We build welding cells for makers of aluminium trailers, truck bodies and workboats. We need a six-axis arc welding robot that arrives complete with wire feed and torch. Our customers weld long seams inside frames held by clamps, and change from one frame to the next several times an hour.

The soft aluminium wire must reach the arc without kinking. Welding leads and gas hoses must not snag on clamps when the torch works inside a frame. The robot stands indoors among spatter and grinding dust, in two shifts. The cell has floor space for the welding power source beside the robot but none for a wire stand, so the spool travels on the robot. The arm must stay where it is when power fails. If the swivel ever runs past its range, the main structure must survive.

The robot bolts to our floor plate and runs from our controller, which has six three-phase 200 V servo outputs, a 5 V supply and serial lines for encoders, and 24 V for brakes and accessories.

| Item | Target or limit |
|---|---|
| Yearly volume | 400 |
| Reach, swivel axis to wrist centre | 1,809 mm |
| Payload at the tool flange, torch included | 6 kg |
| Speed, three main axes | at least 170°/s |
| Speed, three wrist axes | at least 380°/s |
| Swivel range | at least ±150° |
| Torch twist range | at least ±180° |
| Repeatability at the wire tip | ±0.1 mm |
| Welding current | 250 A at 60% arc time, 350 A at 30% |
| Wire | aluminium, 1.2 mm, on EN ISO 544 S300 spools |
| Mass with a full spool, without power source | at most 280 kg |
| Floor fixing | four M16 anchors on a 300 mm square |
| Swivel overrun at full speed and reach | main structure undamaged |

The designer's answer:

**Dividing up 1,809 mm**

The shoulder stands 160 mm forward of the swivel axis, the upper arm is 740 mm long, and the wrist centre lies 887 mm along and 200 mm above the elbow. Stretched out, that is 160 + 740 + √(887² + 200²) = 1,809 mm. The 200 mm offset lifts the forearm's roll axis over the elbow drive, so cables can enter the forearm from behind.

The shoulder's worst case is the arm held out level. I allow 21 kg for the upper arm at 0.37 m, 25 kg for the elbow at 0.8 m, 13 kg for the forearm at 1.3 m, 9 kg for wrist and payload at 1.8 m, and 6 kg of cables at 0.8 m. That makes 66 kg·m, or about 645 N m.

**Where the spool rides**

A spool at the elbow would give the shortest wire path. But spool and feeder weigh about 14 kg, and 14 × 9.81 × 0.74 adds 100 N m at the shoulder, which takes it past its rated torque. They go on the turret instead, on a steel post.

The wire then has about 3 m of conduit to cross. Pushed alone, soft 1.2 mm wire folds at the rolls as soon as the conduit drags. So an assist feeder pushes it and a second drive in the torch pulls. All four rolls have a U groove of the wire's own radius, which doesn't flatten it.

**Leads through the joints**

An outside torch cable would allow more twist, but it would swing round the wrist and catch on clamps. The power cable and gas hose therefore run through the roll reducer and a 40 mm bore in the tool flange. The price is a twist range of ±220°.

The swivel is hollow too. Its motor stands 84 mm off the axis and drives a 24:88 gear pair, which leaves room for a tube of 42 mm bore. Two 18 mm looms rise through it into a free loop. About 550 mm of each shares the twist: 170° / 0.55 m = 309° per metre.

**Torque for each axis**

Motor torque times ratio, with 0.8 for losses (0.7 in the wrist), gives these rated values, except where reducer or belt bears less:

- Swivel: 3.18 × 119 × 0.8 = 303 N m, rated at 300. Its 900 N m peak brings the stretched arm, about 97 kg·m², to full speed in about 0.37 s, before the rotor's own inertia.
- Shoulder: 6.37 × 141 × 0.8 = 719 N m, rated at 715, against 645 from allowed masses; the arm is to be weighed.
- Elbow: the reducer limits it to 245 N m, against about 180.
- Roll: its drive train limits it to 50 N m, against about 25.
- Bend: 0.32 × 80 × 0.7 = 17.9 N m, against an estimated 15 with this torch.
- Twist: 12 N m. A 6 kg load centred 0.18 m off the axis asks 10.6.

The three main reducers are bought cycloidal units with their own main bearings and seals. Roll and bend use hollow strain wave units with crossed roller bearings. The swivel unit must also carry about 760 N m of static tipping moment, and over 1,600 N m while the shoulder gives its peak torque, to be confirmed with its supplier.

Twelve M10 screws hold the upper arm to the shoulder by friction: 12 × 30 kN × 0.058 m × 0.15 = 3,100 N m, against a 1,600 N m peak. The hollow arm, about 135 by 70 mm, sees only some 12 MPa at that peak.

**A wrist hung on one side**

Motors at the wrist would load every axis behind them. Both sit some 350 and 400 mm back in the forearm and drive through toothed belts. A fork would hold the wrist from both sides, but it widens the part that enters the frame. A single beam leaves the other side open for the torch cable.

Twist passes through the bend reducer on a shaft, then through three spur gears to an 18:1 hypoid pair round the hollow flange. A shim under the hypoid ring sets the backlash. One 0.02 mm step is worth about 1.5 arcmin, or 0.03 mm at the wire tip.

**Ending a swivel overrun**

The stretched arm at 195°/s carries ½ × 97 × 3.4² = 560 J. A rigid stop would pass that into the castings as a very high force. Instead, a lug under the turret meets a 20 mm pin of tough 42CrMo4 in the base, at ±170.7°. Normal drive torque only springs the pin. An overrun bends it: at a strength of about 1,000 MPa its plastic moment is 20³ / 6 × 1,000 = 1,330 N m, so 560 J takes 0.42 rad, or 24°, if the drive is off by then. The yielding pin pushes back with 1,330 / 0.046 = 29 kN, which stops the arm with about 3,800 N m. Base and turret are ductile iron, but lug, boss and reducer bearings have yet to be worked out for that load. Shoulder and elbow end on urethane buffers.

**Castings, sheet and gears for 400 a year**

At this volume sand patterns pay and casting dies don't. The castings beyond the shoulder are of A356, since iron at the same walls would weigh 2.7 times as much and the shoulder has only about 10% in hand. The castings have at least 1° of draft on most faces and generally 3 mm of stock on machined ones. At the shoulder and elbow, reducer seat and motor pilot are bored in one set-up, so that the input gears run true.

Caps, lids, guards and brackets are laser-cut sheet. Gears are hobbed and case hardened. The torch's current path is brass and copper, mostly turned, and held in phenolic laminate. Motors, reducers, belts, pulleys, bearings and the hypoid set are bought.

**Building and servicing**

The turret is closed over its reducer and lowered onto the base. The elbow is built on the bench with both its drives, as are the forearm and wrist. Harnesses are laid into open clamps, which are then screwed shut. Slotted plates tension all three belts. Holes on both sides of each joint, with a notch in place of the lower one at the swivel, take a gauge that restores its zero after a motor change. The torch neck comes off with one union nut.

**Verdicts**

- Reach: met, 1,809 mm.
- Payload: met by estimate for this torch, at 5.4 kg. The bend axis has little in hand, so the torch is to be weighed and its centre found. Any 6 kg load must have its centre within about 0.27 m of the bend axis and 0.2 m of the twist axis. A further 6 kg at the flange would ask 15 + 6 × 9.81 × 0.124 = 22 N m, above the rated torque though below the 44 N m peak.
- Speed: met, at 195°/s for the slowest main axis and 425°/s for the slowest wrist axis, against 170 and 380, if the motors' suppliers confirm their top speeds. The shoulder motor then turns at 197 / 6 × 141 = 4,630 rpm, and the bend and twist motors at about 5,700 rpm.
- Swivel and twist ranges: met, ±170° and ±220° against ±150° and ±180°. The life of the twisting cables is to be tested.
- Repeatability: to be tested.
- Welding current: to be tested for heat. Both duties come to about 195 A rms, or 4.1 A/mm² in 48 mm² of copper.
- Wire and spool: met for size. Feeding is to be tested in the tightest poses.
- Mass: met by estimate, 245 kg of 280; to be weighed.
- Floor fixing: met, four 18 mm holes on a 300 mm square.
- Controller: matched in kind, with six 200 V motors, 5 V encoders with serial lines, and 24 V accessories; its outputs must give up to 11.3 A continuously, and about 25 A at the shoulder's peak torque. The torch's feed motor also needs a regulated 24 V drive with an encoder input, which neither the model nor the controller's list has. One must be added, or the buyer asked for it.
- Volume: met by the choice of processes.
- Holding on power failure: all six motors have brakes; holding is to be tested.
- Overrun: to be tested, once the pin's load is followed through the structure.
- Spatter, dust and two shifts: not shown. The covers over belts and encoder board need gaskets, and the elbow cover's open cable ways need seals. Neither is in the model yet, and the life of reducers, belts and wrist gears must be calculated.
- Snagging: to be tested inside a frame. Welding leads and hose cross openly beside the beam, from the forearm's mouth to the wrist, in one 42 mm sleeve. The thin wire conduit also arches outside, and leans on the forearm when the torch is turned back past about 140°.

Some weak spots stay open. The torch has no breakaway holder, so a collision reaches the wrist; one must be added. Replacing a bent stop pin means unbolting the base from the floor and lifting off the turret. The shoulder motor's contacts carry 11.3 A of their 16 A, which leaves little once neighbouring contacts warm them. The connector's derating curve must allow that, or a larger module is needed.

design.py (build123d, millimetres) builds the pieces and their assembly, and ends with product, the parts list, where each made piece names the folder of its shop programs. Its other words: bodies: what moves as one, the first standing still; joins: how the copies of a body hold; joints: a tree, each at 0 in the pose drawn; couples: gears, screws, belts and cables; cables: drawn only; order: each copy with the way it comes from, and how far; show: about six seconds of the product at work; stands: false if it is held, hung or bolted down; mounted: what a wall, door or bench holds; beside: lies by the product; yearly: how many are made in a year; spec: the ratings, loads, sizes and flows of such a product; drives: what moves each axis; tools: tool points with their payload; unit: two parts of one bought reducer or screw; harnesses: wires and cables with their ends, holds and runs, cut to length; tolerances: datums, sizes and fits that matter, by piece. Part 1 of 6:

FILE: design.py
"""Six-axis arc welding robot, 1809 mm reach and 6 kg payload, with spool, assist feeder and servo pull torch."""
import functools
import math
from collections import namedtuple

from build123d import *


# ---------------------------------------------------------------- axes and pose
SHOULDER_AT = (-160, 435)                       # J2, forward of J1 and above the floor
ARM_LENGTH, ROLL_OFFSET, FOREARM_LENGTH, FLANGE_DROP = 740, 200, 887, 124
SHOULDER_LEAN, ELBOW_LIFT, WRIST_BEND = 37, -16, 90
TORCH_AT, TORCH_LEAN = (-182, 0, -139), 20      # top of the torch, from the wrist centre

FLOOR = Location()
UPPER = Pos(SHOULDER_AT[0], 0, SHOULDER_AT[1]) * Rot(0, SHOULDER_LEAN, 0)
ELBOW = UPPER * Pos(0, 0, ARM_LENGTH) * Rot(0, ELBOW_LIFT, 0)
FORE = ELBOW * Pos(-FOREARM_LENGTH, 0, ROLL_OFFSET)
WRIST = FORE * Rot(0, 90 - WRIST_BEND, 0)
TORCH_ON_WRIST = Pos(TORCH_AT) * Rot(0, -TORCH_LEAN, 0)
TORCH = WRIST * TORCH_ON_WRIST
ELBOW_AT, ROLL_AT = (0, ARM_LENGTH), (0, ROLL_OFFSET)

# ---------------------------------------------------------------- shop sizes
STOCK, DRAFT, LEAD_IN = 3, 1.5, 0.5             # machining stock, casting draft, chamfer on seats
RIDGE = 4.5                                     # stock at the parting, on a machined face that leans in from there
SLIP, PRESS = 0.04, 0.03                        # taken off a shaft that slips in, added to one that is pressed
PILOT, SEAT = 0.1, 0.01                         # taken off a large pilot, and off the bore for a bearing
PIN_PLAY, PIN_POSITION = 0.03, 0.02             # added to the hole that slips over a dowel; the zone in which dowel holes lie
POINT = math.tan(math.radians(20)) / 2          # height of a 140 degree drill point, in diameters
JIG_POINT = math.tan(math.radians(31)) / 2      # and of the drill press's 118 degree point
THIN, MEDIUM, THICK, HEAVY, STRAP, PLATE = 1.52, 2.28, 3.04, 4.76, 6.35, 9.53
STRAP_BEND = 9
PITCH = {3: 0.5, 4: 0.7, 5: 0.8, 6: 1, 8: 1.25, 10: 1.5, 12: 1.75, 16: 2}
CLEAR = {3: 3.4, 4: 4.5, 5: 5.5, 6: 6.6, 8: 9, 10: 11, 12: 13.5, 16: 18}
CAP_HEAD = {3: (5.5, 2.5), 4: (7, 3), 5: (8.5, 4), 6: (10, 5), 8: (13, 6), 10: (16, 8), 12: (18, 10)}   # ISO 4762: head, key
KEYWAY = {2: 1, 3: 1.4, 4: 1.8, 5: 2.3, 6: 2.8, 8: 3.3}                 # DIN 6885: depth in the hub, by width
ZERO_D, ZERO_DEPTH = 3, 4                       # holes for the zero gauge, on both sides of each joint

# ---------------------------------------------------------------- bought drives
Servo = namedtuple("Servo", "side pilot circle screw flange body brake encoder shaft reach key socket")
BIG_SERVO = Servo(130, 110, 145, 8, 14, 118, 30, 42, 22, 55, 8, 60)
MAIN_SERVO = Servo(80, 70, 90, 5, 8, 105, 40, 30, 19, 35, 6, 88)
ROLL_SERVO = Servo(60, 50, 70, 4, 6, 84, 22, 16, 14, 30, 5, 72)
WRIST_SERVO = Servo(40, 30, 46, 3, 5, 60, 26, 16, 8, 25, 3, 18)
SHAFT_SHOULDER = 5
Reducer = namedtuple("Reducer", "outer spigot seat top height output circle count screw out_circle out_count out_screw hole")
SWIVEL_UNIT = Reducer(222, 182, 18, 43, 68, 170, 204, 8, 8, 130, 9, 10, 72)
SHOULDER_UNIT = Reducer(190, 160, 28, 52, 74, 148, 175, 16, 8, 116, 12, 10, 42)
ELBOW_UNIT = Reducer(133, 110, 20, 40, 62, 100, 122, 16, 5, 74, 12, 8, 34)
ROLL_UNIT = Reducer(142, 110, 5, 22, 50, 100, 130, 8, 5, 78, 6, 6, 52)
BEND_UNIT = Reducer(80, 64, 5, 16, 27, 62, 73, 8, 3, 44, 8, 4, 26)

# ---------------------------------------------------------------- belts and pulleys, HTD 5M
BELT_PITCH, BELT_WIDTH, BELT_BACK, PULLEY_WIDTH, PULLEY_RIM = 5, 9, 1.7, 11, 1
GROOVE_MOUTH, GROOVE_ROOT, GROOVE_DEPTH, GROOVE_R, TOOTH_R = 3.4, 2.9, 2.2, 1.55, 0.45
ROLL_TEETH, BEND_TEETH, TWIST_TEETH = (32, 44), (20, 32), (20, 30)      # motor pulley, driven pulley: 4870, 5670 and 5660 rpm at top speed
ROLL_BELT, BEND_BELT, TWIST_BELT = 370, 850, 950


def belt_reach(length, counts, offset):
    """How far along from its driven pulley a belt of this pitch length puts a motor that stands offset to one side."""
    straight, step = length - BELT_PITCH * sum(counts) / 2, BELT_PITCH * (counts[1] - counts[0]) / math.pi
    centres = (straight + math.sqrt(straight ** 2 - 2 * step ** 2)) / 4
    return round(math.sqrt(centres ** 2 - offset ** 2), 1)


# ---------------------------------------------------------------- base and turret
ANCHOR_SQUARE, FOOT_HALF, FOOT_UNDER, FOOT_TOP = 300, 172, 10, 28
DRUM_D, DRUM_TOP, DRUM_BORE = 332, 180, 280
DECK_UNDER, DECK_TOP = 78, 100
NECK_END, BOX_HALF, BOX_TOP = 215, 115, 168
BOX_SLOPE = Pos(358, 0, 109) * Rot(0, 60, 0)    # socket face; x runs down the slope
SOCKET_ROWS, WELD_INLET_AT, GAS_INLET_AT = (-70, -12), (0, 45), (0, 84)
INSERT_BACK, MODULE_PITCH, FRAME_EARTH_AT = -14, 14.7, (27, -12.5)      # the sockets' backs; the motor socket's three modules and its earth terminal
NECK_WALL_X, NECK_FLOOR, BASE_CLAMP_AT, EARTH_AT = 168, 24, (200, 0), (-30, 104)      # wired before the connector box goes on
BOX_LID_Z, BOX_LID_AT = 169, (268, 0)
BOX_ROOF = 8                                    # round the hand hole, thick enough to be fed from the flange
INDEX_X, INDEX_Z = -160, 171                    # the plate that marks J1's zero
DRAIN_AT, DRAIN_Z, DRAIN_END = (10, 45), 60, 166                        # J1's old grease leaves under the reducer
# J1's hard stop: a lug under the turret meets a tough steel pin 0.7 degrees beyond each end of the range. The drive's 900 N m only spring the pin.
# An overrun at full speed and reach bends it, and it is then driven out and renewed. Base and turret are of EN-GJS-500-7, so that boss and lug outlast it
STOP_R, STOP_PIN_D, STOP_PIN_Z, STOP_BOSS_D, STOP_BOSS_Z = 130, 20, (74, 179), 56, (64, 112)
STOP_LUG_WIDTH, STOP_LUG_R, STOP_LUG_END = 22, 138, 158
TUBE_RING, TUBE_RING_SEAT = (48, 2), (53.2, 1.5)                        # O-ring at the foot of J1's grease bath, squeezed by a quarter
TURRET_D, TURRET_UNDER, TURRET_FLOOR, TURRET_DECK, TURRET_RIM = 336, 184, 216, 262, 305
SWIVEL_TOP = DECK_TOP + SWIVEL_UNIT.height
HUB_FACE = SWIVEL_TOP - SWIVEL_UNIT.seat
SWIVEL_MODULE, PINION_TEETH, CENTRE_TEETH = 1.5, 24, 88
SWIVEL_MOTOR_AT, SWIVEL_MOTOR_Z = (0, -SWIVEL_MODULE * (PINION_TEETH + CENTRE_TEETH) / 2), 222
CENTRE_GEAR_Z, CENTRE_BEARING_Z, TUBE_SEAL_Z = 187, 204, 221
BOARD_AT, BOARD_FLOOR, BOARD_SIZE, BOARD_THICKNESS = (106, 0), 208, (56, 92, 4), 1.6
LOOM_CLAMP_AT, LOOM_CLAMP_TURN, TURRET_CLAMP_AT = (28, 72), 45, (4, 142)
TURRET_CLIP_X, TURRET_CLIP_AT = -34, (40, 308)                          # keeps the motors' leads off the twisting looms
# The robot is lifted on two slings, with the upper arm 8 degrees forward, J3 at -80 and the wrist bent up: its 225 kg then hang 125 under the line
# from the eye beside the J1 motor to a second M12 eye, which is screwed into the lug on the shoulder ring for the lift only
EYE_AT, EYE_Z, EYE_RISE, EYE_SLOT, LIFT_AT, LIFT_Z = (32, -150), 345, 28, (20, 56), (-166, 56), 565
BUFFER_AT = (-96, 108)
REAR_BUFFER_AT, BUFFER_HEIGHTS = (58, 114), (28, 54)                    # the upper arm meets them 1.5 and 2 degrees beyond J2's range
GROMMET_AT, GROMMET_SIZE, BOARD_LOOM_D = (64.5, 30), (14.6, 20, 18), 12
RING_D, POST_Y = 220, -168

# ---------------------------------------------------------------- upper arm and elbow; y runs along J2 and J3
MOTOR_Y, WALL_Y, RING_Y, ARM_INNER, OUTPUT_Y, HUB_Y, ARM_OUTER = 16, 28, 84, 86, 104, 128, 158
ARM_PARTING, ARM_WALL, ARM_PAD_Y, ELBOW_RING_D = 88, 9, 160, 156
ARM_SIDE = 14                                   # front and rear wall, which feed the bosses from the hubs
ARM_OUTLINE = [(0, 0, 98), (-892, 340, 1000), (*ELBOW_AT, 70), (-932, 440, -900)]
CORE_HOLES, CORE_HOLE_D = [(38, 305), (44, 445), (34, 575)], 52
ARM_CLAMPS, ARM_CLAMP_TURNS = [(48, 190), (42, 590)], (0, 35)
ELBOW_NEAR, ELBOW_FAR, ELBOW_DECK, ELBOW_BACK, ELBOW_TOP = -54, 60, 72, 80, 270
ROLL_FACE, ELBOW_WALL_X, ROLL_MOTOR_X, ROLL_BELT_X = -190, -130, -121.5, -149
ROLL_MOTOR_Y, ELBOW_CLAMP_AT = -35, (46, 130)
ROLL_MOTOR_AT = (ROLL_MOTOR_Y, ROLL_OFFSET - belt_reach(ROLL_BELT, ROLL_TEETH, ROLL_MOTOR_Y))
ELBOW_STOP_AT, ELBOW_STOP_D, ELBOW_STOP_LENGTH = (-92, 63), 25, 24      # the upper arm's edges meet it beyond both ends of J3's range
SUPPORT_Y, SUPPORT_CLIPS, SUPPORT_SLOPE = 12, [(-288, 390), (-108, 335)], 17
ROD_AT, ROD_SLOPE = (-305, 358), 21

# ---------------------------------------------------------------- forearm and wrist, from the wrist centre
COLLAR_D, COLLAR_X, MOUTH_X, TUBE_D = 165, 480, 420, 122
ROLL_OUTPUT_X = FOREARM_LENGTH + ROLL_FACE + ROLL_UNIT.seat - ROLL_UNIT.height
BEAM_NEAR, BEAM_RIM, BEAM_COVER, BEAM_WALL, NOSE_Y, NOSE_R = 42, 104, 127, 5, 64, 46
WRIST_MOTOR_Z, BEND_MOTOR_Y, TWIST_MOTOR_Y, WRIST_HUB = 78, 82, 96, 7   # the twist belt passes 2 clear of the bend motor's pulley and shaft
BEND_MOTOR_AT = (belt_reach(BEND_BELT, BEND_TEETH, WRIST_MOTOR_Z), WRIST_MOTOR_Z)
TWIST_MOTOR_AT = (belt_reach(TWIST_BELT, TWIST_TEETH, WRIST_MOTOR_Z), WRIST_MOTOR_Z)
BEND_BELT_Y, TWIST_BELT_Y = (y + SHAFT_SHOULDER + WRIST_HUB + PULLEY_RIM for y in (BEND_MOTOR_Y, TWIST_MOTOR_Y))
BEND_SEAT_Y, BEND_INPUT_END = 84, BEND_BELT_Y + PULLEY_WIDTH + PULLEY_RIM
SHAFT_TEETH, IDLER_TEETH, WHEEL_TEETH, TRAIN_ANGLE, GEAR_Y, GEAR_WIDTH = 20, 34, 40, -75, 43, 7   # module 1
# The idler's pin stands in case and body. Spacers hold the bearing's inner ring between them, a shoulder and a circlip hold the gear on its outer ring
IDLER_PIN, IDLER_PIN_Y, IDLER_FLOOR, IDLER_HUB, IDLER_BEARING = (6, 28), 33.5, 39, 3, (6, 19, 6)
CIRCLIP_GROOVE = (20, 1.1)                      # DIN 472 19 x 1
WRIST_CLIP_AT, WRIST_CLIP_Y = (396, -14), 58
CASE_SPLIT, CASE_FLOOR, CASE_BACK, CASE_SPIGOT = 42, 55, 63, 66
PINION_BEARINGS, PINION_BEARING, SHIM = (35.5, 53), (8, 22, 7), 0.5     # face to face: the inner shim sets the mesh, the outer one the preload
HEAD_BEARING, HEAD_SHIM_BORE, HEAD_SHIM = (12, 28, 8), 20, 0.25         # the larger bearing, next to the hypoid pinion's overhung teeth, and its shim
PINION_COLLAR_D, PINION_COLLAR_Y = 15, PINION_BEARINGS[0] + HEAD_BEARING[2]     # takes the pinion's thrust both ways: into that bearing, or through the gear into the other
WHEEL_SEAT_Y = PINION_COLLAR_Y + 1
PINION_CAP_Y, PINION_CAP_D = PINION_BEARINGS[1] + PINION_BEARING[2] + SHIM, 38
BEARING_PINCH = 0.05                            # the flange bearing stands proud of its seat, so that the retainer clamps it
RING_GEAR_Z, RING_GEAR_D = -80, 69              # the hypoid ring stands on a shim on that bearing, which sets its backlash; its web is a shim's thickness clear of the flange
BARREL_D, BARREL_TOP, BARREL_END, FLANGE_D, FLANGE_BORE = 92, -34, -104, 76, 40
ADAPTER_END, COLLAR_END, SPIGOT_D = -147, -188, 52
TOOL_DOWEL_AT = (-31, 0)                        # clocks flange, adapter and clamp

# ---------------------------------------------------------------- torch, from its top along the wire
HOUSING_X, HOUSING_Y, HOUSING_END, TORCH_FEED_Z = 36, 33, -126, -58
ARM_TOP, ARM_UNDER, POWER_Z, HOLDER_END, SLEEVE_END, NUT_END = -90, -106, -116, -175, -240, -298
NECK_D, NECK_WALL, NECK_START, NECK_RUN, NECK_RADIUS, NECK_BEND, NECK_TAIL = 22.225, 4, -263, 57, 70, 30, 62
JACKET_D, COVER_END, COVER_WALL = 25, 103, 2
CORE_D, CORE_COLLAR, CORE_BORE, ROLL_D, ROLL_WIDTH = 32, 50, 11, 24, 10
CORE_END, NECK_SPIGOT, NECK_SOCKET, NECK_TAP, UNION_D = -258, 18, 20, 24, 37
CORE_DOWEL_AT, NECK_PIN_AT = (-20.5, 0), (-12, 0)
TUBE_START, TUBE_PLUG, TUBE_GROOVE, TUBE_END, POWER_D, POWER_PIN, TUBE_SCREWS = 9, 102, 133, 138, 12.7, 12, (109, 121)
TUBE_STEP, SEAL_PIN = 127, 10                   # the O-ring sits on a thinner end, and passes the screw holes untouched
TIP_START, TIP_SEAT, TIP_END = 55, 62, 80       # contact tip M6 x 25, from the neck's end
LINER_END = -200                                # the PTFE liner ends in the cool core, and a brass spiral goes on to the tip
PLUG_LENGTH, PLUG_GROOVE, PLUG_NECK, GUARD_LENGTH, INLET_TOP, OUTLET_TOP = 22, 15, 7.5, 70, 30, 52      # the wire conduit's ends

# ---------------------------------------------------------------- spool, feeder and power source
SPOOL_AT, SPOOL_Y, SPOOL_D, SPOOL_WIDTH, SPOOL_BORE, SPOOL_PIN = (72, 420), -196, 300, 103, 50.5, 44.5   # EN ISO 544 S300
POST_FACE = POST_Y - PLATE
COVER_SPLIT, COVER_FRONT, COVER_DOME, COVER_R = -240, -308, -332, 172
SHELF_X, SHELF_END, SHELF_TOP, SHELF_LIP = (-76, 118), -330, 695, 640
FEEDER_X, FEEDER_Y, FEEDER_Z = (-68, 170), (-328, -172), (718, 904)
WIRE_D, WIRE_AT, FEEDER_DRIVE_Z = 1.2, (-48, -258), 830
WELDER = Pos(468, -682, 0) * Rot(0, 0, -77)
WELDER_HALF, WELDER_DEPTH, WELDER_TOP, WELDER_DISPLAYS, WELDER_SOCKET = 185, 760, 826, (-98, -38), (-106, 366)


# ================================================================ sketches
def polar(r, angle, at=(0, 0)):
    return at[0] + r * math.cos(math.radians(angle)), at[1] + r * math.sin(math.radians(angle))


def circle_of(d, count, at=(0, 0), first=None):
    """Places on a bolt circle, half a step off the axes unless first is given."""
    return [polar(d / 2, (180 / count if first is None else first) + 360 * k / count, at) for k in range(count)]


def grid_of(du, dv, at=(0, 0)):
    """Two or four places, du by dv apart."""
    return sorted({(at[0] + i * du / 2, at[1] + j * dv / 2) for i in (-1, 1) for j in (-1, 1)})


def closed(arcs):
    """A face from arcs (start, middle, end) and single points, joined by straight lines."""
    edges = []
    for arc, following in zip(arcs, arcs[1:] + arcs[:1]):
        if len(arc) == 3:
            edges.append(Edge.make_three_point_arc(*arc))
        if (arc[-1] - following[0]).length > 1e-6:
            edges.append(Edge.make_line(arc[-1], following[0]))
    face = Face(Wire(edges))
    return face if face.normal_at().Z > 0 else closed([arc[::-1] for arc in arcs[::-1]])


def contour(corners, grow=0):
    """An outline through corners (u, v) or (u, v, radius). Listed anticlockwise, it can grow outward."""
    points, arcs = [Vector(c[0], c[1]) for c in corners], []
    for k, corner in enumerate(corners):
        a, b = (points[k] - points[k - 1]).normalized(), (points[(k + 1) % len(points)] - points[k]).normalized()
        turn = math.atan2(a.cross(b).Z, a.dot(b))
        p = points[k] + Vector((a + b).Y, -(a + b).X) * (grow / (1 + a.dot(b)))
        if len(corner) < 3:
            arcs.append((p,))
            continue
        r = max(corner[2] + math.copysign(1, turn) * grow, min(corner[2], 3))
        run = r * math.tan(abs(turn) / 2)
        arcs.append((p - a * run, p + (b - a).normalized() * (math.hypot(r, run) - r), p + b * run))
    return closed(arcs)


def wrap(circles, grow=0):
    """The outline of a band laid anticlockwise round circles (u, v, radius); a negative radius is a hollow."""
    circles, arcs = [(u, v, r + grow) for u, v, r in circles], []
    leave = [math.degrees(math.atan2(b[1] - a[1], b[0] - a[0]) - math.acos((a[2] - b[2]) / math.dist(a[:2], b[:2])))
             for a, b in zip(circles, circles[1:] + circles[:1])]
    for k, (u, v, r) in enumerate(circles):
        turn = (leave[k] - leave[k - 1]) % math.copysign(360, r)
        arcs.append(tuple(Vector(polar(r, leave[k - 1] + turn * f, (u, v))) for f in (0, 0.5, 1)))
    return closed(arcs)


def rect(u0, u1, v0, v1, r=0):
    return contour([(u, v, r) if r else (u, v) for u, v in ((u0, v0), (u1, v0), (u1, v1), (u0, v1))])


def centred(du, dv, r=0, at=(0, 0)):
    return rect(at[0] - du / 2, at[0] + du / 2, at[1] - dv / 2, at[1] + dv / 2, r)


def disc(d, at=(0, 0)):
    return Face(Wire.make_circle(d / 2, Plane((*at, 0))))


def hexagon(flats):
    return contour(circle_of(flats / math.cos(math.pi / 6), 6, first=0))


def teeth(module, count, backlash=0.1):
    """A 20 degree involute wheel with one tooth on +x."""
    pitch, pressure = module * count / 2, math.radians(20)
    base, root, tip = pitch * math.cos(pressure), pitch - 1.25 * module, pitch + module

    def half(r):
        roll = math.acos(min(base / r, 1))
        return math.degrees((math.pi * module / 2 - backlash) / (2 * pitch) + math.tan(pressure) - pressure - math.tan(roll) + roll)

    radii, arcs = (max(base, root), pitch, tip), []
    for k in range(count):
        rising, falling = ([Vector(polar(r, 360 * k / count + side * half(r))) for r in (root, *radii)] for side in (-1, 1))
        arcs += [rising[:1], rising[1:], falling[:0:-1], falling[:1]]
    return closed(arcs)


def broken(profile, edge=LEAD_IN):
    """A turned profile of (diameter, level) with its square outside corners chamfered."""
    points = [Vector(d / 2, z) for d, z in profile]
    sense = math.copysign(1, sum(a.cross(b).Z for a, b in zip(points, points[1:] + points[:1])))
    out = []
    for k, p in enumerate(points):
        a, b = p - points[k - 1], points[(k + 1) % len(points)] - p
        square = sense * a.normalized().cross(b.normalized()).Z > 0.99 and p.X > 2.5 and min(a.length, b.length) > 2.4 * edge
        out += [p - a.normalized() * edge, p + b.normalized() * edge] if square else [p]
    return [(2 * p.X, p.Y) for p in out]


# ================================================================ features
# A sketch across X lies in (y, z), across Y in (x, z), across Z in (x, y); a level is measured along that axis.
ACROSS = {"X": Plane.YZ, "Y": Plane.XZ, "Z": Plane.XY}


def point(axis, level, at=(0, 0)):
    return Vector({"X": (level, *at), "Y": (at[0], level, at[1]), "Z": (*at, level)}[axis])


def spot(way, level, at=(0, 0), spin=0):
    """Places a piece with its z along way, such as "-Y"."""
    axis = way[1]
    return Plane(point(axis, level, at), ACROSS[axis].x_dir, point(axis, int(way[0] + "1"))).location * Rot(0, 0, spin)


def prism(sketch, axis, start, end, draft=0, edge=0):
    """The sketch extruded from start to end, leaning in by draft, its far edge rounded."""
    rise = Vector(0, 0, abs(end - start))
    solid = Solid.extrude_taper(sketch, rise, draft) if draft else Solid.extrude(sketch, rise)
    if edge:
        solid = solid.fillet(edge, solid.faces().sort_by(Axis.Z)[-1].edges())
    if point(axis, end - start).dot(ACROSS[axis].z_dir) < 0:
        solid = solid.mirror(Plane.XY)
    return Pos(point(axis, start)) * ACROSS[axis].location * solid


def pad(sketch, axis, start, end, draft=0, edge=0, on=FLOOR):
    add(on * prism(sketch, axis, start, end, draft, edge))


def hollow(sketch, axis, start, end, draft=0, edge=0, on=FLOOR):
    add(on * prism(sketch, axis, start, end, draft, edge), mode=Mode.SUBTRACT)


def pierce(d, places, axis, start, end):
    add([prism(disc(d, at), axis, start, end) for at in places], mode=Mode.SUBTRACT)


def parted(sketch, axis, low, parting, high, edge):
    """A cast body that is widest at the parting and leans in toward both rounded ends."""
    return prism(sketch, axis, parting, low, DRAFT, edge).fuse(prism(sketch, axis, parting, high, DRAFT, edge))


def lean_in(sketch, axis, parting=0, reach=120):
    """Gives draft to the flat faces that stand on this outline, each way from the parting."""
    add(parted(sketch, axis, parting - reach, parting, parting + reach, 0), mode=Mode.INTERSECT)


def blend(part, radius):
    """Fillets the corner where the last feature meets the rest."""
    fillet(part.edges(Select.NEW), radius)


def spin(profile, axis="Z", at=(0, 0), mode=Mode.ADD):
    """Revolves corners (diameter, level) or (diameter, level, radius)."""
    along, out = point(axis, 1), ACROSS[axis].x_dir
    section = Plane(point(axis, 0, at), out, out.cross(along)) * contour([(c[0] / 2, *c[1:]) for c in profile])
    revolve(section, Axis(point(axis, 0, at), along), mode=mode)


def tube(bore, outer, start, end):
    return [(bore, start), (outer, start), (outer, end), (bore, end)]


def fold(path, thickness, axis, start, end, radius=None):
    """Bent sheet: path is one face of its section, and the metal lies to the left of it."""
    radius, points, near, far = radius or thickness, [Vector(p) for p in path], [], []
    ways = [(b - a).normalized() for a, b in zip(points, points[1:])]
    for p, a, b in zip(points, ways[:1] + ways, ways + ways[-1:]):
        q, turn = p + Vector(-(a + b).Y, (a + b).X) * (thickness / (1 + a.dot(b))), a.cross(b).Z
        near.append((p.X, p.Y, radius + thickness * (turn > 0)) if abs(turn) > 1e-6 else (p.X, p.Y))
        far.append((q.X, q.Y, radius + thickness * (turn < 0)) if abs(turn) > 1e-6 else (q.X, q.Y))
    pad(contour(near + far[::-1]), axis, start, end)


# A machined feature goes in at level top and stops at level end. Size is a diameter or an outline.
# face: open all round; pocket: inside an outline; recess: round; bore: a fitting seat with its lead-in;
# drill, ream, tap: holes (a blind tapped hole is drilled three pitches deeper); mark: a shallow jig-drilled hole; slit: a saw cut; keyseat: a narrow slot;
# lead-in: the chamfer at the far end of a bore; back face: the rear of a flange, from its rim in to this diameter; edge: the break round an outline.
Cut = namedtuple("Cut", "kind axis top end size places on", defaults=([(0, 0)], FLOOR))


def zero_hole(axis, face, at, on=FLOOR, inward=None):
    """One of two holes that line up across a joint. A two-pin gauge in them finds the motor's turn; the encoder gives the rest."""
    return Cut("mark", axis, face, face + math.copysign(ZERO_DEPTH, inward or -face), ZERO_D, [at], on)


def drilled_to(cut):
    return cut.end + math.copysign(3 * PITCH[cut.size], cut.end - cut.top) if cut.kind == "tap" else cut.end


def core_size(d):
    return round(d - PITCH[d] + 0.01, 1)


def ream_drill(d):
    return round(d - (0.5 if d > 13 else 0.2), 1)


def removed(cut):
    """What one machined feature takes away at each of its places."""
    if isinstance(cut.size, Face):
        shape = prism(cut.size, cut.axis, cut.top, cut.end)
    elif cut.kind == "back face":
        shape = prism(disc(2 * cut.size).make_holes([disc(cut.size).outer_wire()]), cut.axis, cut.top, cut.end)
    else:
        inward, d = math.copysign(1, cut.end - cut.top), cut.size
        profile = [(d, cut.top), (d, cut.end), (0, cut.end)]
        if cut.kind in ("bore", "lead-in"):
            profile[:1] = [(d + 2 * LEAD_IN, cut.top), (d, cut.top + inward * LEAD_IN)]
        if cut.kind == "tap":
            profile[2:] = [(core_size(d), cut.end), (core_size(d), drilled_to(cut)), (0, drilled_to(cut))]
        if cut.kind == "ream" and d > 13:      # under smaller reamers the drill's point is left off
            profile[2:] = [(ream_drill(d), cut.end), *cone(ream_drill(d), 0, cut.end + inward, inward)]
        if cut.kind in ("drill", "tap", "mark"):
            profile[-1] = (0, drilled_to(cut) + inward * profile[-2][0] * (JIG_POINT if cut.kind == "mark" else POINT))
        with BuildPart(mode=Mode.PRIVATE) as hole:
            spin([(0, cut.top), *profile], cut.axis)
        shape = hole.solid()
    return [cut.on * Pos(point(cut.axis, 0, at)) * shape for at in cut.places]


def machine(cuts):
    if cuts:
        add([shape for cut in cuts.values() for shape in removed(cut)], mode=Mode.SUBTRACT)


# ================================================================ base
ANCHORS, FLOOR_DOWELS = grid_of(ANCHOR_SQUARE, ANCHOR_SQUARE), grid_of(176, 322)
BOX_BOLTS = grid_of(212, 100, (0, 100))
CARRIER_BOLTS = circle_of(SWIVEL_UNIT.out_circle, SWIVEL_UNIT.out_count)
TUBE_BOLTS, INDEX_SCREWS = circle_of(62, 4), grid_of(32, 0, (0, INDEX_Z))
BASE_CUTS = {
    "feet": Cut("face", "Z", -STOCK, 0, centred(350, 350)),
    "deck underside": Cut("recess", "Z", DECK_UNDER - STOCK, DECK_UNDER, 162),
    "tube ring": Cut("recess", "Z", DECK_UNDER, DECK_UNDER + TUBE_RING_SEAT[1], TUBE_RING_SEAT[0]),
    "tube seat": Cut("bore", "Z", DECK_UNDER + TUBE_RING_SEAT[1], DECK_TOP + 1, TUBE_RING[0]),
    "tube screws": Cut("tap", "Z", DECK_UNDER, DECK_UNDER + 13, 5, TUBE_BOLTS),
    "clamp screw": Cut("tap", "Z", FOOT_UNDER, NECK_FLOOR + 2, 6, [BASE_CLAMP_AT]),
    "carrier bolts": Cut("drill", "Z", DECK_UNDER, DECK_TOP + 7, CLEAR[10], CARRIER_BOLTS),
    "anchors": Cut("drill", "Z", 0, FOOT_TOP + 5, CLEAR[16], ANCHORS),
    "floor dowels": Cut("drill", "Z", FOOT_UNDER, FOOT_TOP + 1, 6, FLOOR_DOWELS),
    "rim": Cut("face", "Z", DRUM_TOP + STOCK, DRUM_TOP, centred(340, 340)),
    "deck": Cut("recess", "Z", DECK_TOP + 3 + STOCK, DECK_TOP + 3, 196),
    "carrier pilot": Cut("bore", "Z", DECK_TOP + 3, DECK_TOP, SWIVEL_UNIT.output),
    "stop pin": Cut("ream", "Z", STOP_BOSS_Z[1], STOP_PIN_Z[0] + 0.75, STOP_PIN_D, [(STOP_R, 0)]),      # the pin's chamfer stops at the reamer's end
    "drift hole": Cut("drill", "Z", STOP_PIN_Z[0], STOP_BOSS_Z[0] - 1, CLEAR[10], [(STOP_R, 0)]),
    "box face": Cut("face", "X", NECK_END + STOCK, NECK_END, rect(-120, 120, 5, 180)),
    "box bolts": Cut("drill", "X", NECK_END, NECK_END - 19, CLEAR[6], BOX_BOLTS),
    "earth face": Cut("recess", "X", NECK_WALL_X, NECK_WALL_X - 2, 18, [EARTH_AT]),
    "earth screw": Cut("tap", "X", NECK_WALL_X - 2, NECK_WALL_X - 13, 5, [EARTH_AT]),
    "index flat": Cut("pocket", "Z", DRUM_TOP, INDEX_Z - 9, rect(INDEX_X - 30, INDEX_X, -44, 44, 9)),
    "index screws": Cut("tap", "X", INDEX_X, INDEX_X + 11, 5, INDEX_SCREWS),
    "drain channel": Cut("pocket", "Z", DECK_TOP, DECK_TOP - 3, rect(DRAIN_AT[0] - 5, DRAIN_AT[0] + 5, 26, DRAIN_AT[1] + 5, 2.5)),
    "drain way": Cut("drill", "Z", DECK_UNDER, DECK_TOP, core_size(6), [DRAIN_AT]),
    "drain": Cut("tap", "Z", DECK_UNDER, DECK_UNDER + 10, 6, [DRAIN_AT]),
    "drain outlet": Cut("tap", "Y", DRAIN_END, DRUM_BORE / 2 - 6, 10, [(DRAIN_AT[0], DRAIN_Z)]),
}


def base_room():
    """The cable way under the deck and out through the neck"""
    with BuildPart() as room:
        pad(disc(DRUM_BORE), "Z", -20, DECK_UNDER + 2, DRAFT, 8)
        pad(rect(-84, 84, 26, 74, 12), "X", 90, 180)
        pad(rect(-86, 86, NECK_FLOOR, 152, 14), "X", NECK_END + 45, NECK_WALL_X, edge=8)
        hollow(disc(156), "Z", DECK_UNDER + 3, DECK_UNDER - STOCK, 10)
        hollow(disc(STOP_BOSS_D, (STOP_R, 0)), "Z", DECK_UNDER + 3, STOP_BOSS_Z[0], 5, 3)
    return room.part


@functools.cache
def cast_base():
    with BuildPart() as base:
        pad(disc(DRUM_D), "Z", FOOT_UNDER, DRUM_TOP + STOCK, 1)
        pad(rect(0, NECK_END - 10, -98, 98), "Z", FOOT_UNDER, BOX_TOP + 2, 1, 8)
        blend(base, 6)
        pad(centred(2 * FOOT_HALF, 2 * FOOT_HALF, 22), "Z", FOOT_UNDER, FOOT_TOP, DRAFT, 2)
        spin([(0, FOOT_TOP - 2), (DRUM_D + 7, FOOT_TOP - 2), (DRUM_D + 7, FOOT_TOP - 1), (DRUM_D - 4, FOOT_TOP + 8), (0, FOOT_TOP + 8)])
        pad(rect(NECK_END - 18, NECK_END + STOCK, -BOX_HALF, BOX_HALF, 5), "Z", FOOT_UNDER, BOX_TOP + 4, edge=3)
        pad(centred(18, 20, 7, (-8, -160)), "Z", FOOT_TOP - 2, DRUM_TOP - 6, 1, 2)
        for x, y in grid_of(272, 272):
            pad(centred(70, 70, 21, (x, y)), "Z", FOOT_UNDER, -STOCK, 3)
        spin([(0, DECK_TOP + 3 + STOCK), (188, DECK_TOP + 3 + STOCK), (192, DECK_TOP - 2, 3), (DRUM_BORE - 2, DECK_TOP - 2, 8),
              (DRUM_BORE + 4, DRUM_TOP + STOCK), (0, DRUM_TOP + STOCK)], mode=Mode.SUBTRACT)
        hollow(centred(32, 90, 14, (STOP_R + 2, 0)), "Z", DRUM_TOP + STOCK, STOP_BOSS_Z[1], DRAFT, 3)      # room for the stop pin to bend
        pad(disc(STOP_BOSS_D, (STOP_R, 0)), "Z", DECK_TOP - 4, STOP_BOSS_Z[1], 5, 3)
        add(base_room(), mode=Mode.SUBTRACT)
    return base.part


def make_base():
    with BuildPart() as base:
        add(cast_base())
        machine(BASE_CUTS)
    return base.part


def on_slope(x, z):
    p = (BOX_SLOPE * Pos(x, 0, z)).position
    return p.X, p.Z


BOX_OUTLINE = [(NECK_END - 30, 12), (on_slope(68, 0)[0], 12, 8), (*on_slope(68, 0), 10), (*on_slope(-68, 0), 12), (NECK_END - 30, on_slope(-68, 0)[1])]
SOCKET_SCREWS = [at for y in SOCKET_ROWS for at in grid_of(83, 32, (0, y))]     # size 10 B bulkhead housings
BOX_LID_SCREWS = grid_of(56, 196, (BOX_LID_AT[0] + 10, 0))
BOX_CUTS = {
    "flange": Cut("face", "X", NECK_END - STOCK, NECK_END, rect(-120, 120, 5, 175)),
    "bolts": Cut("tap", "X", NECK_END, NECK_END + 15, 6, BOX_BOLTS),
    "socket face": Cut("face", "Z", 2 + STOCK, 1, centred(120, 220), on=BOX_SLOPE),
    "socket windows": Cut("pocket", "Z", 1, -10, centred(66, 36, 5), [(0, y) for y in SOCKET_ROWS], BOX_SLOPE),
    "socket screws": Cut("tap", "Z", 1, -11, 4, SOCKET_SCREWS, BOX_SLOPE),
    "welding inlet": Cut("recess", "Z", 1, -10, 24, [WELD_INLET_AT], BOX_SLOPE),
    "inlet screws": Cut("tap", "Z", 1, -11, 4, grid_of(44, 0, WELD_INLET_AT), BOX_SLOPE),
    "gas inlet": Cut("tap", "Z", 1, -13, 12, [GAS_INLET_AT], BOX_SLOPE),
    "lid face": Cut("face", "Z", BOX_LID_Z + STOCK + 2, BOX_LID_Z, centred(130, 240, 0, BOX_LID_AT)),
    "hand hole": Cut("pocket", "Z", BOX_LID_Z, BOX_LID_Z - 11, centred(82, 176, 12, BOX_LID_AT)),
    "lid screws": Cut("tap", "Z", BOX_LID_Z, BOX_LID_Z - 12, 4, BOX_LID_SCREWS),
}


def box_room():
    with BuildPart() as room:
        add(parted(contour(BOX_OUTLINE, -6), "Y", 6 - BOX_HALF, 0, BOX_HALF - 6, 0))
        add(parted(rect(0, 2 * NECK_END, 0, BOX_LID_Z - BOX_ROOF), "Y", -BOX_HALF, 0, BOX_HALF, 0), mode=Mode.INTERSECT)
        add(parted(rect(BOX_LID_AT[0] - 37, BOX_LID_AT[0] + 37, BOX_LID_Z - 16, BOX_LID_Z + 25), "Y", -83, 0, 83, 0))
        for y in (-BOX_HALF, BOX_HALF):
            hollow(centred(112, 36, 8, (NECK_END - 32, y)), "Z", 0, BOX_TOP)
    return room.part


@functools.cache
def cast_connector_box():
    with BuildPart() as box:
        add(parted(contour(BOX_OUTLINE), "Y", -BOX_HALF, 0, BOX_HALF, 4))
        add(parted(rect(NECK_END - 20, BOX_LID_AT[0] + 54, BOX_LID_Z - 12, BOX_LID_Z + STOCK + 2), "Y", -109, 0, 109, 0))
        split(bisect_by=Plane.YZ.offset(NECK_END - STOCK))
        add(BOX_SLOPE * parted(rect(-56, 56, -8, 2 + STOCK), "Y", -103, 0, 103, 0))
        add(box_room(), mode=Mode.SUBTRACT)
    return box.part


def make_connector_box():
    with BuildPart() as box:
        add(cast_connector_box())
        machine(BOX_CUTS)
    return box.part


# ================================================================ turret
def unit_seat(unit):
    """The level at which the case flange of the shoulder's or the elbow's reducer bears."""
    return OUTPUT_Y - unit.height + unit.seat


POST_BOLTS = grid_of(70, 54, (5, 261))
SIDE_LUG = ((155, 116, 56), (186, 56, 20))      # level, width and height of its root and its top
LID_SCREWS = [(72, -76), (72, 76), (147, -42), (147, 42)]
BOARD_HOLES, CELL_AT = grid_of(BOARD_SIZE[0] - 10, BOARD_SIZE[1] - 10), (9, 10)
LID_OUTLINE = [(62, -88, 10), (120, -88, 14), (156, -50, 14), (156, 50, 14), (120, 88, 14), (62, 88, 10)]
SWIVEL_PORTS, SHOULDER_PORTS = [(-48, -31), (-57, -5)], grid_of(0, 152, SHOULDER_AT)      # for filling and venting
TURRET_CUTS = {
    "hub": Cut("face", "Z", HUB_FACE - STOCK, HUB_FACE, centred(240, 240)),
    "swivel seat": Cut("bore", "Z", HUB_FACE, SWIVEL_TOP + 1, SWIVEL_UNIT.spigot),
    "gear chamber": Cut("recess", "Z", SWIVEL_TOP + 1, CENTRE_BEARING_Z, 146),
    "centre bearing": Cut("bore", "Z", CENTRE_BEARING_Z, CENTRE_BEARING_Z + 10, 78 + 2 * SEAT),      # slides over the ring, whose load stands still
    "ring relief": Cut("recess", "Z", CENTRE_BEARING_Z + 10, CENTRE_BEARING_Z + 12, 72),
    "swivel bolts": Cut("tap", "Z", HUB_FACE, HUB_FACE + 19, 8, circle_of(SWIVEL_UNIT.circle, SWIVEL_UNIT.count)),
    "lid face": Cut("pocket", "Z", TURRET_DECK + STOCK, TURRET_DECK, contour(LID_OUTLINE, 2)),
    "deck pads": Cut("recess", "Z", TURRET_DECK + STOCK, TURRET_DECK, 44, [LOOM_CLAMP_AT, TURRET_CLAMP_AT]),
    "eye pad": Cut("recess", "Z", EYE_Z + STOCK, EYE_Z, 38, [EYE_AT]),
    "lifting pad": Cut("recess", "Z", LIFT_Z + STOCK, LIFT_Z, 60, [LIFT_AT]),
    "seal boss": Cut("recess", "Z", TUBE_SEAL_Z + 7 + STOCK, TUBE_SEAL_Z + 7, 66),
    "seal seat": Cut("bore", "Z", TUBE_SEAL_Z + 7, TUBE_SEAL_Z, 62),
    "tube way": Cut("recess", "Z", TUBE_SEAL_Z, CENTRE_BEARING_Z + 11, 52),
    "swivel motor pad": Cut("pocket", "Z", SWIVEL_MOTOR_Z + STOCK, SWIVEL_MOTOR_Z, centred(86, 86, 9), [SWIVEL_MOTOR_AT]),
    "swivel motor pilot": Cut("bore", "Z", SWIVEL_MOTOR_Z, SWIVEL_MOTOR_Z - 4, MAIN_SERVO.pilot, [SWIVEL_MOTOR_AT]),
    "pinion well": Cut("recess", "Z", SWIVEL_MOTOR_Z - 4, 174, 46, [SWIVEL_MOTOR_AT]),
    "board floor": Cut("pocket", "Z", BOARD_FLOOR + STOCK, BOARD_FLOOR, centred(62, 98, 9), [BOARD_AT]),
    "swivel motor screws": Cut("tap", "Z", SWIVEL_MOTOR_Z, SWIVEL_MOTOR_Z - 11, 5, circle_of(MAIN_SERVO.circle, 4, SWIVEL_MOTOR_AT)),
    "lid screws": Cut("tap", "Z", TURRET_DECK, TURRET_DECK - 11, 5, LID_SCREWS),
    "board screws": Cut("tap", "Z", BOARD_FLOOR, BOARD_FLOOR - 8, 3, [(BOARD_AT[0] + x, y) for x, y in BOARD_HOLES]),
    "clamp screw": Cut("tap", "Z", TURRET_DECK, TURRET_DECK - 13, 6, [TURRET_CLAMP_AT]),
    "loom screw": Cut("tap", "Z", TURRET_DECK, TURRET_DECK - 13, 6, [LOOM_CLAMP_AT]),
    "buffer screws": Cut("tap", "Z", TURRET_DECK, TURRET_DECK - 13, 6, [BUFFER_AT, REAR_BUFFER_AT]),
    "clip screw": Cut("tap", "X", TURRET_CLIP_X, TURRET_CLIP_X - 9, 4, [TURRET_CLIP_AT]),
    "grommet slot": Cut("pocket", "Z", TURRET_DECK, TURRET_DECK - GROMMET_SIZE[2], centred(36, GROMMET_SIZE[1], 5, GROMMET_AT)),
    "J1 zero": zero_hole("Z", 0, (0, 0), Pos(-182.2, 0, TURRET_UNDER + 10) * Rot(0, -111, 0), -1),
    "J2 zero": zero_hole("X", SHOULDER_AT[0] - RING_D / 2, (RING_Y - 8, SHOULDER_AT[1])),
    "swivel port seats": Cut("recess", "Z", TURRET_FLOOR + 2, TURRET_FLOOR - 2, 12, SWIVEL_PORTS),
    "swivel ports": Cut("tap", "Z", TURRET_FLOOR - 2, CENTRE_BEARING_Z - 3, 6, SWIVEL_PORTS),
    "eye bolt": Cut("tap", "Z", EYE_Z, EYE_Z - 25, 12, [EYE_AT]),
    "lifting eye": Cut("tap", "Z", LIFT_Z, LIFT_Z - 24, 12, [LIFT_AT]),
    "ring face": Cut("recess", "Y", RING_Y + STOCK, RING_Y, RING_D + 6, [SHOULDER_AT]),
    "flange well": Cut("recess", "Y", RING_Y, unit_seat(SHOULDER_UNIT), SHOULDER_UNIT.outer + 3, [SHOULDER_AT]),
    "shoulder seat": Cut("bore", "Y", unit_seat(SHOULDER_UNIT), WALL_Y, SHOULDER_UNIT.spigot, [SHOULDER_AT]),
    "shoulder motor pilot": Cut("bore", "Y", WALL_Y, MOTOR_Y - STOCK - 1, BIG_SERVO.pilot, [SHOULDER_AT]),      # through the seat and in its set-up, so that the input gear runs true
    "shoulder bolts": Cut("tap", "Y", unit_seat(SHOULDER_UNIT), 38, 8, circle_of(SHOULDER_UNIT.circle, SHOULDER_UNIT.count, SHOULDER_AT)),
    "post pad": Cut("face", "Y", POST_Y - STOCK, POST_Y, rect(-50, 60, 210, 315)),
    "post bolts": Cut("tap", "Y", POST_Y, POST_Y + 15, 8, POST_BOLTS),
    "shoulder motor pad": Cut("pocket", "Y", MOTOR_Y - STOCK, MOTOR_Y, centred(138, 138, 12), [SHOULDER_AT]),
    "shoulder motor lead-in": Cut("lead-in", "Y", MOTOR_Y, WALL_Y, BIG_SERVO.pilot, [SHOULDER_AT]),
    "shoulder motor screws": Cut("tap", "Y", MOTOR_Y, WALL_Y + 3, 8, circle_of(BIG_SERVO.circle, 4, SHOULDER_AT)),
    "shoulder port seats": Cut("recess", "Y", MOTOR_Y, MOTOR_Y + 4, 12, SHOULDER_PORTS),
    "shoulder ports": Cut("tap", "Y", MOTOR_Y + 4, WALL_Y + 2, 6, SHOULDER_PORTS),
}


def tub(z, inset=0):
    """A level section of the turret's wall, whose prow leans out under the shoulder."""
    lean, draft = (z - TURRET_UNDER) * 0.38, (z - TURRET_UNDER) * 0.02
    return Pos(0, 0, z) * wrap([(0, 0, TURRET_D / 2 - draft), (-150 - lean, 48, 30), (-136 - lean, -12, 42)], -inset)


def turret_room():
    """The gear chamber, and a pocket that thins the deck"""
    with BuildPart() as room:
        spin([(0, 140), (177, 140), (175, SWIVEL_TOP - 2, 3), (141, SWIVEL_TOP - 2), (138, CENTRE_BEARING_Z - STOCK, 4), (0, CENTRE_BEARING_Z - STOCK)])
        pad(contour([(-75, 106, 6), (0, 128, 120), (75, 106, 6), (84, 126, 6), (0, 160, 150), (-84, 126, 6)]), "Z", TURRET_UNDER - 1, 236, 2, 3)
    return room.part

def turret_hub():
    """The hub for the swivel reducer, and the lug that meets the stop pin"""
    with BuildPart() as hub:
        pad(disc(TURRET_D - 30), "Z", TURRET_UNDER, TURRET_UNDER + 2)
        pad(rect(-STOP_LUG_R, -100, -STOP_LUG_WIDTH / 2, STOP_LUG_WIDTH / 2, 3), "Z", TURRET_UNDER + 1, STOP_LUG_END, 1, 2)
        blend(hub, 3)
        spin([(0, HUB_FACE - STOCK), (230, HUB_FACE - STOCK), (233, TURRET_UNDER - 4), (242, TURRET_UNDER + 1), (0, TURRET_UNDER + 1)])
    return hub.part


@functools.cache
def cast_turret():
    x, z = SHOULDER_AT
    with BuildPart() as basin:
        loft([tub(TURRET_FLOOR, 13), tub(z, 13)], ruled=True)
        add(prism(contour([(-300, -180), (50, -180), (50, 44, 20), (-38, 44, 12), (-38, 20), (-300, 20)]), "Z", 0, z), mode=Mode.INTERSECT)
    with BuildPart() as turret:
        loft([tub(TURRET_UNDER), tub(z - 30)], ruled=True)
        hollow(contour([(-200, TURRET_RIM), (-55, TURRET_RIM, 30), (22, z - 35), (200, z - 35), (200, z), (-200, z)]), "X", -300, 200)
        hollow(contour([(56, -200), (200, -200), (200, 200), (-300, 200), (-300, 76), (-70, 76), (-70, -60), (56, -60)]), "Z", z, TURRET_DECK - 2)
        hollow(contour([(-260, 180), (-164, 180), (-120, TURRET_DECK), (-260, TURRET_DECK)]), "Y", 76, 200)
        add(basin.part, mode=Mode.SUBTRACT)
        # shoulder cheek, ring, motor pad, and the lugs for lifting and for the transport stay
        add(parted(wrap([(x, z, RING_D / 2 - 2), (-135, 222, 22), (-52, 222, 22)]), "Y", MOTOR_Y + 2, 50, RING_Y - 3, 6))
        pad(disc(RING_D, SHOULDER_AT), "Y", RING_Y + STOCK, 44, edge=1.5)
        pad(centred(134, 134, 12, SHOULDER_AT), "Y", MOTOR_Y + 4, MOTOR_Y - STOCK)
        pad(disc(10, (LIFT_AT[0], 26)), "Z", z + 100, z + 120, DRAFT, 2)
        pad(contour([(-160, 204), (-198, 204, 8), (-216, 244, 8), (-160, 250)]), "Y", 44, 80, DRAFT, 4)
        for angle in (80, 170):
            pad(disc(22, polar(100, angle, SHOULDER_AT)), "Y", 40, MOTOR_Y - 2, DRAFT, 3)
            blend(turret, 3)
        pad(centred(33, 46, 5, LIFT_AT), "Z", z + 95, LIFT_Z + STOCK, DRAFT, 3)
        spin([(0, WALL_Y + STOCK), (152, WALL_Y + STOCK, 4), (154, 61), (186, 61, 3), (188, RING_Y + STOCK), (0, RING_Y + STOCK)], "Y", SHOULDER_AT, Mode.SUBTRACT)
        hollow(contour([(-172, 268, 12), (-62, 268, 12), (-66, 318, 12), (-192, 318, 12)]), "Y", RING_Y + 20, 44, DRAFT, 6)
        hollow(wrap([(-32, 240, 17), (-6, 240, 17)]), "X", -230, -140)
        add(turret_hub())
        # pads and bosses
        pad(disc(82), "Z", TURRET_FLOOR - 2, TUBE_SEAL_Z + 7 + STOCK, 3)
        pad(centred(85, 85, 9, SWIVEL_MOTOR_AT), "Z", TURRET_FLOOR - 2, SWIVEL_MOTOR_Z + STOCK, 3)
        blend(turret, 4)
        pad(contour(LID_OUTLINE), "Z", TURRET_DECK - 3, TURRET_DECK + STOCK, 2)
        for at, stock in ((LOOM_CLAMP_AT, STOCK), (TURRET_CLAMP_AT, STOCK), (BUFFER_AT, 0), (REAR_BUFFER_AT, 0)):
            pad(disc(42, at), "Z", TURRET_DECK - 4, TURRET_DECK + stock, 5)
        pad(rect(-45, 55, 216, TURRET_RIM + 3, 6), "Y", POST_Y + 25, POST_Y - STOCK)
        pad(disc(34, EYE_AT), "Z", TURRET_FLOOR - 2, EYE_Z + STOCK, 1)
        pad(disc(18, TURRET_CLIP_AT), "X", TURRET_CLIP_X - 10, TURRET_CLIP_X, 5)
        loft([Rot(0, 0, -130) * Plane.YZ.offset(level).location * centred(wide, high, 4, (0, 224)) for level, wide, high in SIDE_LUG], ruled=True)
        pad(rect(-42, 42, 150, TURRET_D / 2 + 2, 3), "Z", TURRET_UNDER, 254, 1, 1)      # for the type plate
        hollow(centred(70, 120, 14, BOARD_AT), "Z", TURRET_DECK + STOCK, BOARD_FLOOR + STOCK, 2, 2)
        hollow(centred(22, 38, 6, (47, GROMMET_AT[1])), "Z", TURRET_DECK + STOCK, 232, 2, 3)
        hollow(rect(-126, -56, 221, 249, 10), "Y", 10, 84, DRAFT, 6)
        add(turret_room(), mode=Mode.SUBTRACT)
    return turret.part


def make_turret():
    with BuildPart() as turret:
        add(cast_turret())
        machine(TURRET_CUTS)
    return turret.part


# ================================================================ upper arm
SHOULDER_BOLTS = circle_of(SHOULDER_UNIT.out_circle, SHOULDER_UNIT.out_count)
ELBOW_BOLTS = circle_of(ELBOW_UNIT.out_circle, ELBOW_UNIT.out_count, ELBOW_AT)
SHOULDER_CAP_D, ELBOW_CAP_D = 160, 116
GUARD_SCREWS, STAY_AT = [(-2, 320), (-2, 500)], (90, 222)
EDGE_BOSSES, INNER_LUGS = [(-54, 176), (-28, 545)], ([(6, 178, 7), (8, 198, 12)], [(-18, 606, 8), (-14, 618, 12)])
TOOLING_HOLES = [*grid_of(32, 0, CORE_HOLES[0]), *grid_of(32, 0, CORE_HOLES[1]), (42, 558)]   # for the milling fixture
ARM_CUTS = {
    "shoulder hub": Cut("face", "Y", ARM_INNER - STOCK, ARM_INNER, centred(226, 226)),
    "elbow hub": Cut("face", "Y", ARM_INNER - STOCK, ARM_INNER, centred(162, 162), [ELBOW_AT]),
    "shoulder head room": Cut("recess", "Y", ARM_INNER, 93, SHOULDER_UNIT.outer + 4),
    "shoulder case room": Cut("recess", "Y", 93, 100, SHOULDER_UNIT.spigot + 4),
    "shoulder pilot": Cut("bore", "Y", 100, OUTPUT_Y, SHOULDER_UNIT.output),
    "elbow head room": Cut("recess", "Y", ARM_INNER, 90, ELBOW_UNIT.outer + 3, [ELBOW_AT]),
    "elbow case room": Cut("recess", "Y", 90, 100, ELBOW_UNIT.spigot + 4, [ELBOW_AT]),
    "elbow pilot": Cut("bore", "Y", 100, OUTPUT_Y, ELBOW_UNIT.output, [ELBOW_AT]),
    "stay socket": Cut("recess", "Y", ARM_PARTING, ARM_PARTING + 5, 17, [STAY_AT]),
    "tooling holes": Cut("drill", "Y", ARM_OUTER, ARM_OUTER - ARM_WALL - 1, CLEAR[6], TOOLING_HOLES),
    **{f"clamp pad {k + 1}": Cut("pocket", "Y", ARM_PAD_Y + STOCK, ARM_PAD_Y, Rot(0, 0, turn) * centred(78, 36, 9), [ARM_CLAMPS[k]]) for k, turn in enumerate(ARM_CLAMP_TURNS)},
    "guard pads": Cut("recess", "Y", ARM_PAD_Y + STOCK, ARM_PAD_Y, 26, GUARD_SCREWS),
    "shoulder cap seat": Cut("recess", "Y", HUB_Y + STOCK, HUB_Y, SHOULDER_CAP_D + 2),
    "elbow cap seat": Cut("recess", "Y", HUB_Y + STOCK, HUB_Y, ELBOW_CAP_D + 2, [ELBOW_AT]),
    "shoulder heads": Cut("recess", "Y", HUB_Y, HUB_Y - 13, 22, SHOULDER_BOLTS),
    "elbow heads": Cut("recess", "Y", HUB_Y, HUB_Y - 11, 17, ELBOW_BOLTS),
    "shoulder bolts": Cut("drill", "Y", HUB_Y - 13, OUTPUT_Y - 1, CLEAR[10], SHOULDER_BOLTS),
    "elbow bolts": Cut("drill", "Y", HUB_Y - 11, OUTPUT_Y - 1, CLEAR[8], ELBOW_BOLTS),
    "cap screws": Cut("tap", "Y", HUB_Y, HUB_Y - 10, 4, circle_of(SHOULDER_CAP_D - 14, 3, first=0) + circle_of(ELBOW_CAP_D - 14, 3, ELBOW_AT, 0)),
    "guard screws": Cut("tap", "Y", ARM_PAD_Y, ARM_PAD_Y - 13, 4, GUARD_SCREWS),
    "rim holes": Cut("tap", "Y", 115, 107, 4, circle_of(RING_D - 18, 8)[4:]),
    "clamp screws": Cut("tap", "Y", ARM_PAD_Y, ARM_PAD_Y - 14, 6, ARM_CLAMPS),
    "J2 zero": zero_hole("X", -RING_D / 2, (RING_Y + 12, 0)),
    "J3 zero": zero_hole("X", ELBOW_RING_D / 2, (RING_Y + 12, ARM_LENGTH)),
}


def arm_room():
    """The hollow of the beam, which opens through the three holes in its inner face."""
    with BuildPart() as room:
        add(parted(wrap(ARM_OUTLINE, -ARM_SIDE), "Y", ARM_PARTING + ARM_WALL, 112, ARM_OUTER - ARM_WALL, 6))
        hollow(disc(270), "Y", 0, 200)
        hollow(disc(220, ELBOW_AT), "Y", 0, 200)
        for at in CORE_HOLES:
            pad(disc(CORE_HOLE_D + 1, at), "Y", 105, ARM_PARTING - 30, 2)
    return room.part


def hub_room(unit, at):
    return prism(disc(unit.spigot, at), "Y", ARM_INNER - 25, 98, 2, 3)


@functools.cache
def cast_upper_arm():
    with BuildPart() as arm:
        pad(wrap(ARM_OUTLINE), "Y", ARM_PARTING, ARM_OUTER + 5, DRAFT)
        # the outer face falls away over both hubs
        add(prism(contour([(80, -120), (120, -120), (ARM_OUTER, 90, 400), (ARM_OUTER, ARM_LENGTH - 70, 300), (122, ARM_LENGTH + 90),
                           (80, ARM_LENGTH + 90)]), "X", -150, 150), mode=Mode.INTERSECT)
        fillet([e for e in arm.edges() if e.bounding_box().min.Y > 110 and e.bounding_box().size.Z > 0.5], 13)
        for d, at, cap, unit in ((RING_D, (0, 0), SHOULDER_CAP_D, SHOULDER_UNIT), (ELBOW_RING_D, ELBOW_AT, ELBOW_CAP_D, ELBOW_UNIT)):
            spin([(0, ARM_INNER - STOCK), (d - 1, ARM_INNER - STOCK), (d, ARM_PARTING), (d - 1, 114, 6), (cap + 14, 115),
                  (cap + 10, HUB_Y + STOCK - 1, 2), (0, HUB_Y + STOCK - 1)], "Y", at)
            spin([(0, HUB_Y + STOCK - 1), (cap + 4, HUB_Y + STOCK - 1), (cap + 16, ARM_OUTER + 1), (0, ARM_OUTER + 1)], "Y", at, Mode.SUBTRACT)
            add(hub_room(unit, at), mode=Mode.SUBTRACT)
        for at, turn in zip(ARM_CLAMPS, ARM_CLAMP_TURNS):
            pad(Pos(at) * Rot(0, 0, turn) * centred(72, 30, 6), "Y", ARM_OUTER - 2, ARM_PAD_Y + STOCK, 5)
        for at in GUARD_SCREWS:
            pad(disc(18, at), "Y", ARM_OUTER - 2, ARM_PAD_Y + STOCK, 5)
        # boss for the transport stay, and the lug that meets the shoulder buffer
        pad(disc(44, STAY_AT), "Y", ARM_PARTING, 116, DRAFT, 5)
        blend(arm, 8)
        pad(wrap([(-69, 128, 12), (-58, 160, 12)]), "Y", ARM_PARTING, 130, DRAFT, 5)
        for at in EDGE_BOSSES:
            pad(disc(26, at), "Y", ARM_PARTING, ARM_OUTER + 1, DRAFT, 3)
        for lug in INNER_LUGS:
            pad(wrap(lug), "Y", ARM_PARTING, ARM_PARTING - 4, 5, 2)
        add(arm_room(), mode=Mode.SUBTRACT)
    return arm.part


def make_upper_arm():
    with BuildPart() as arm:
        add(cast_upper_arm())
        machine(ARM_CUTS)
    return arm.part
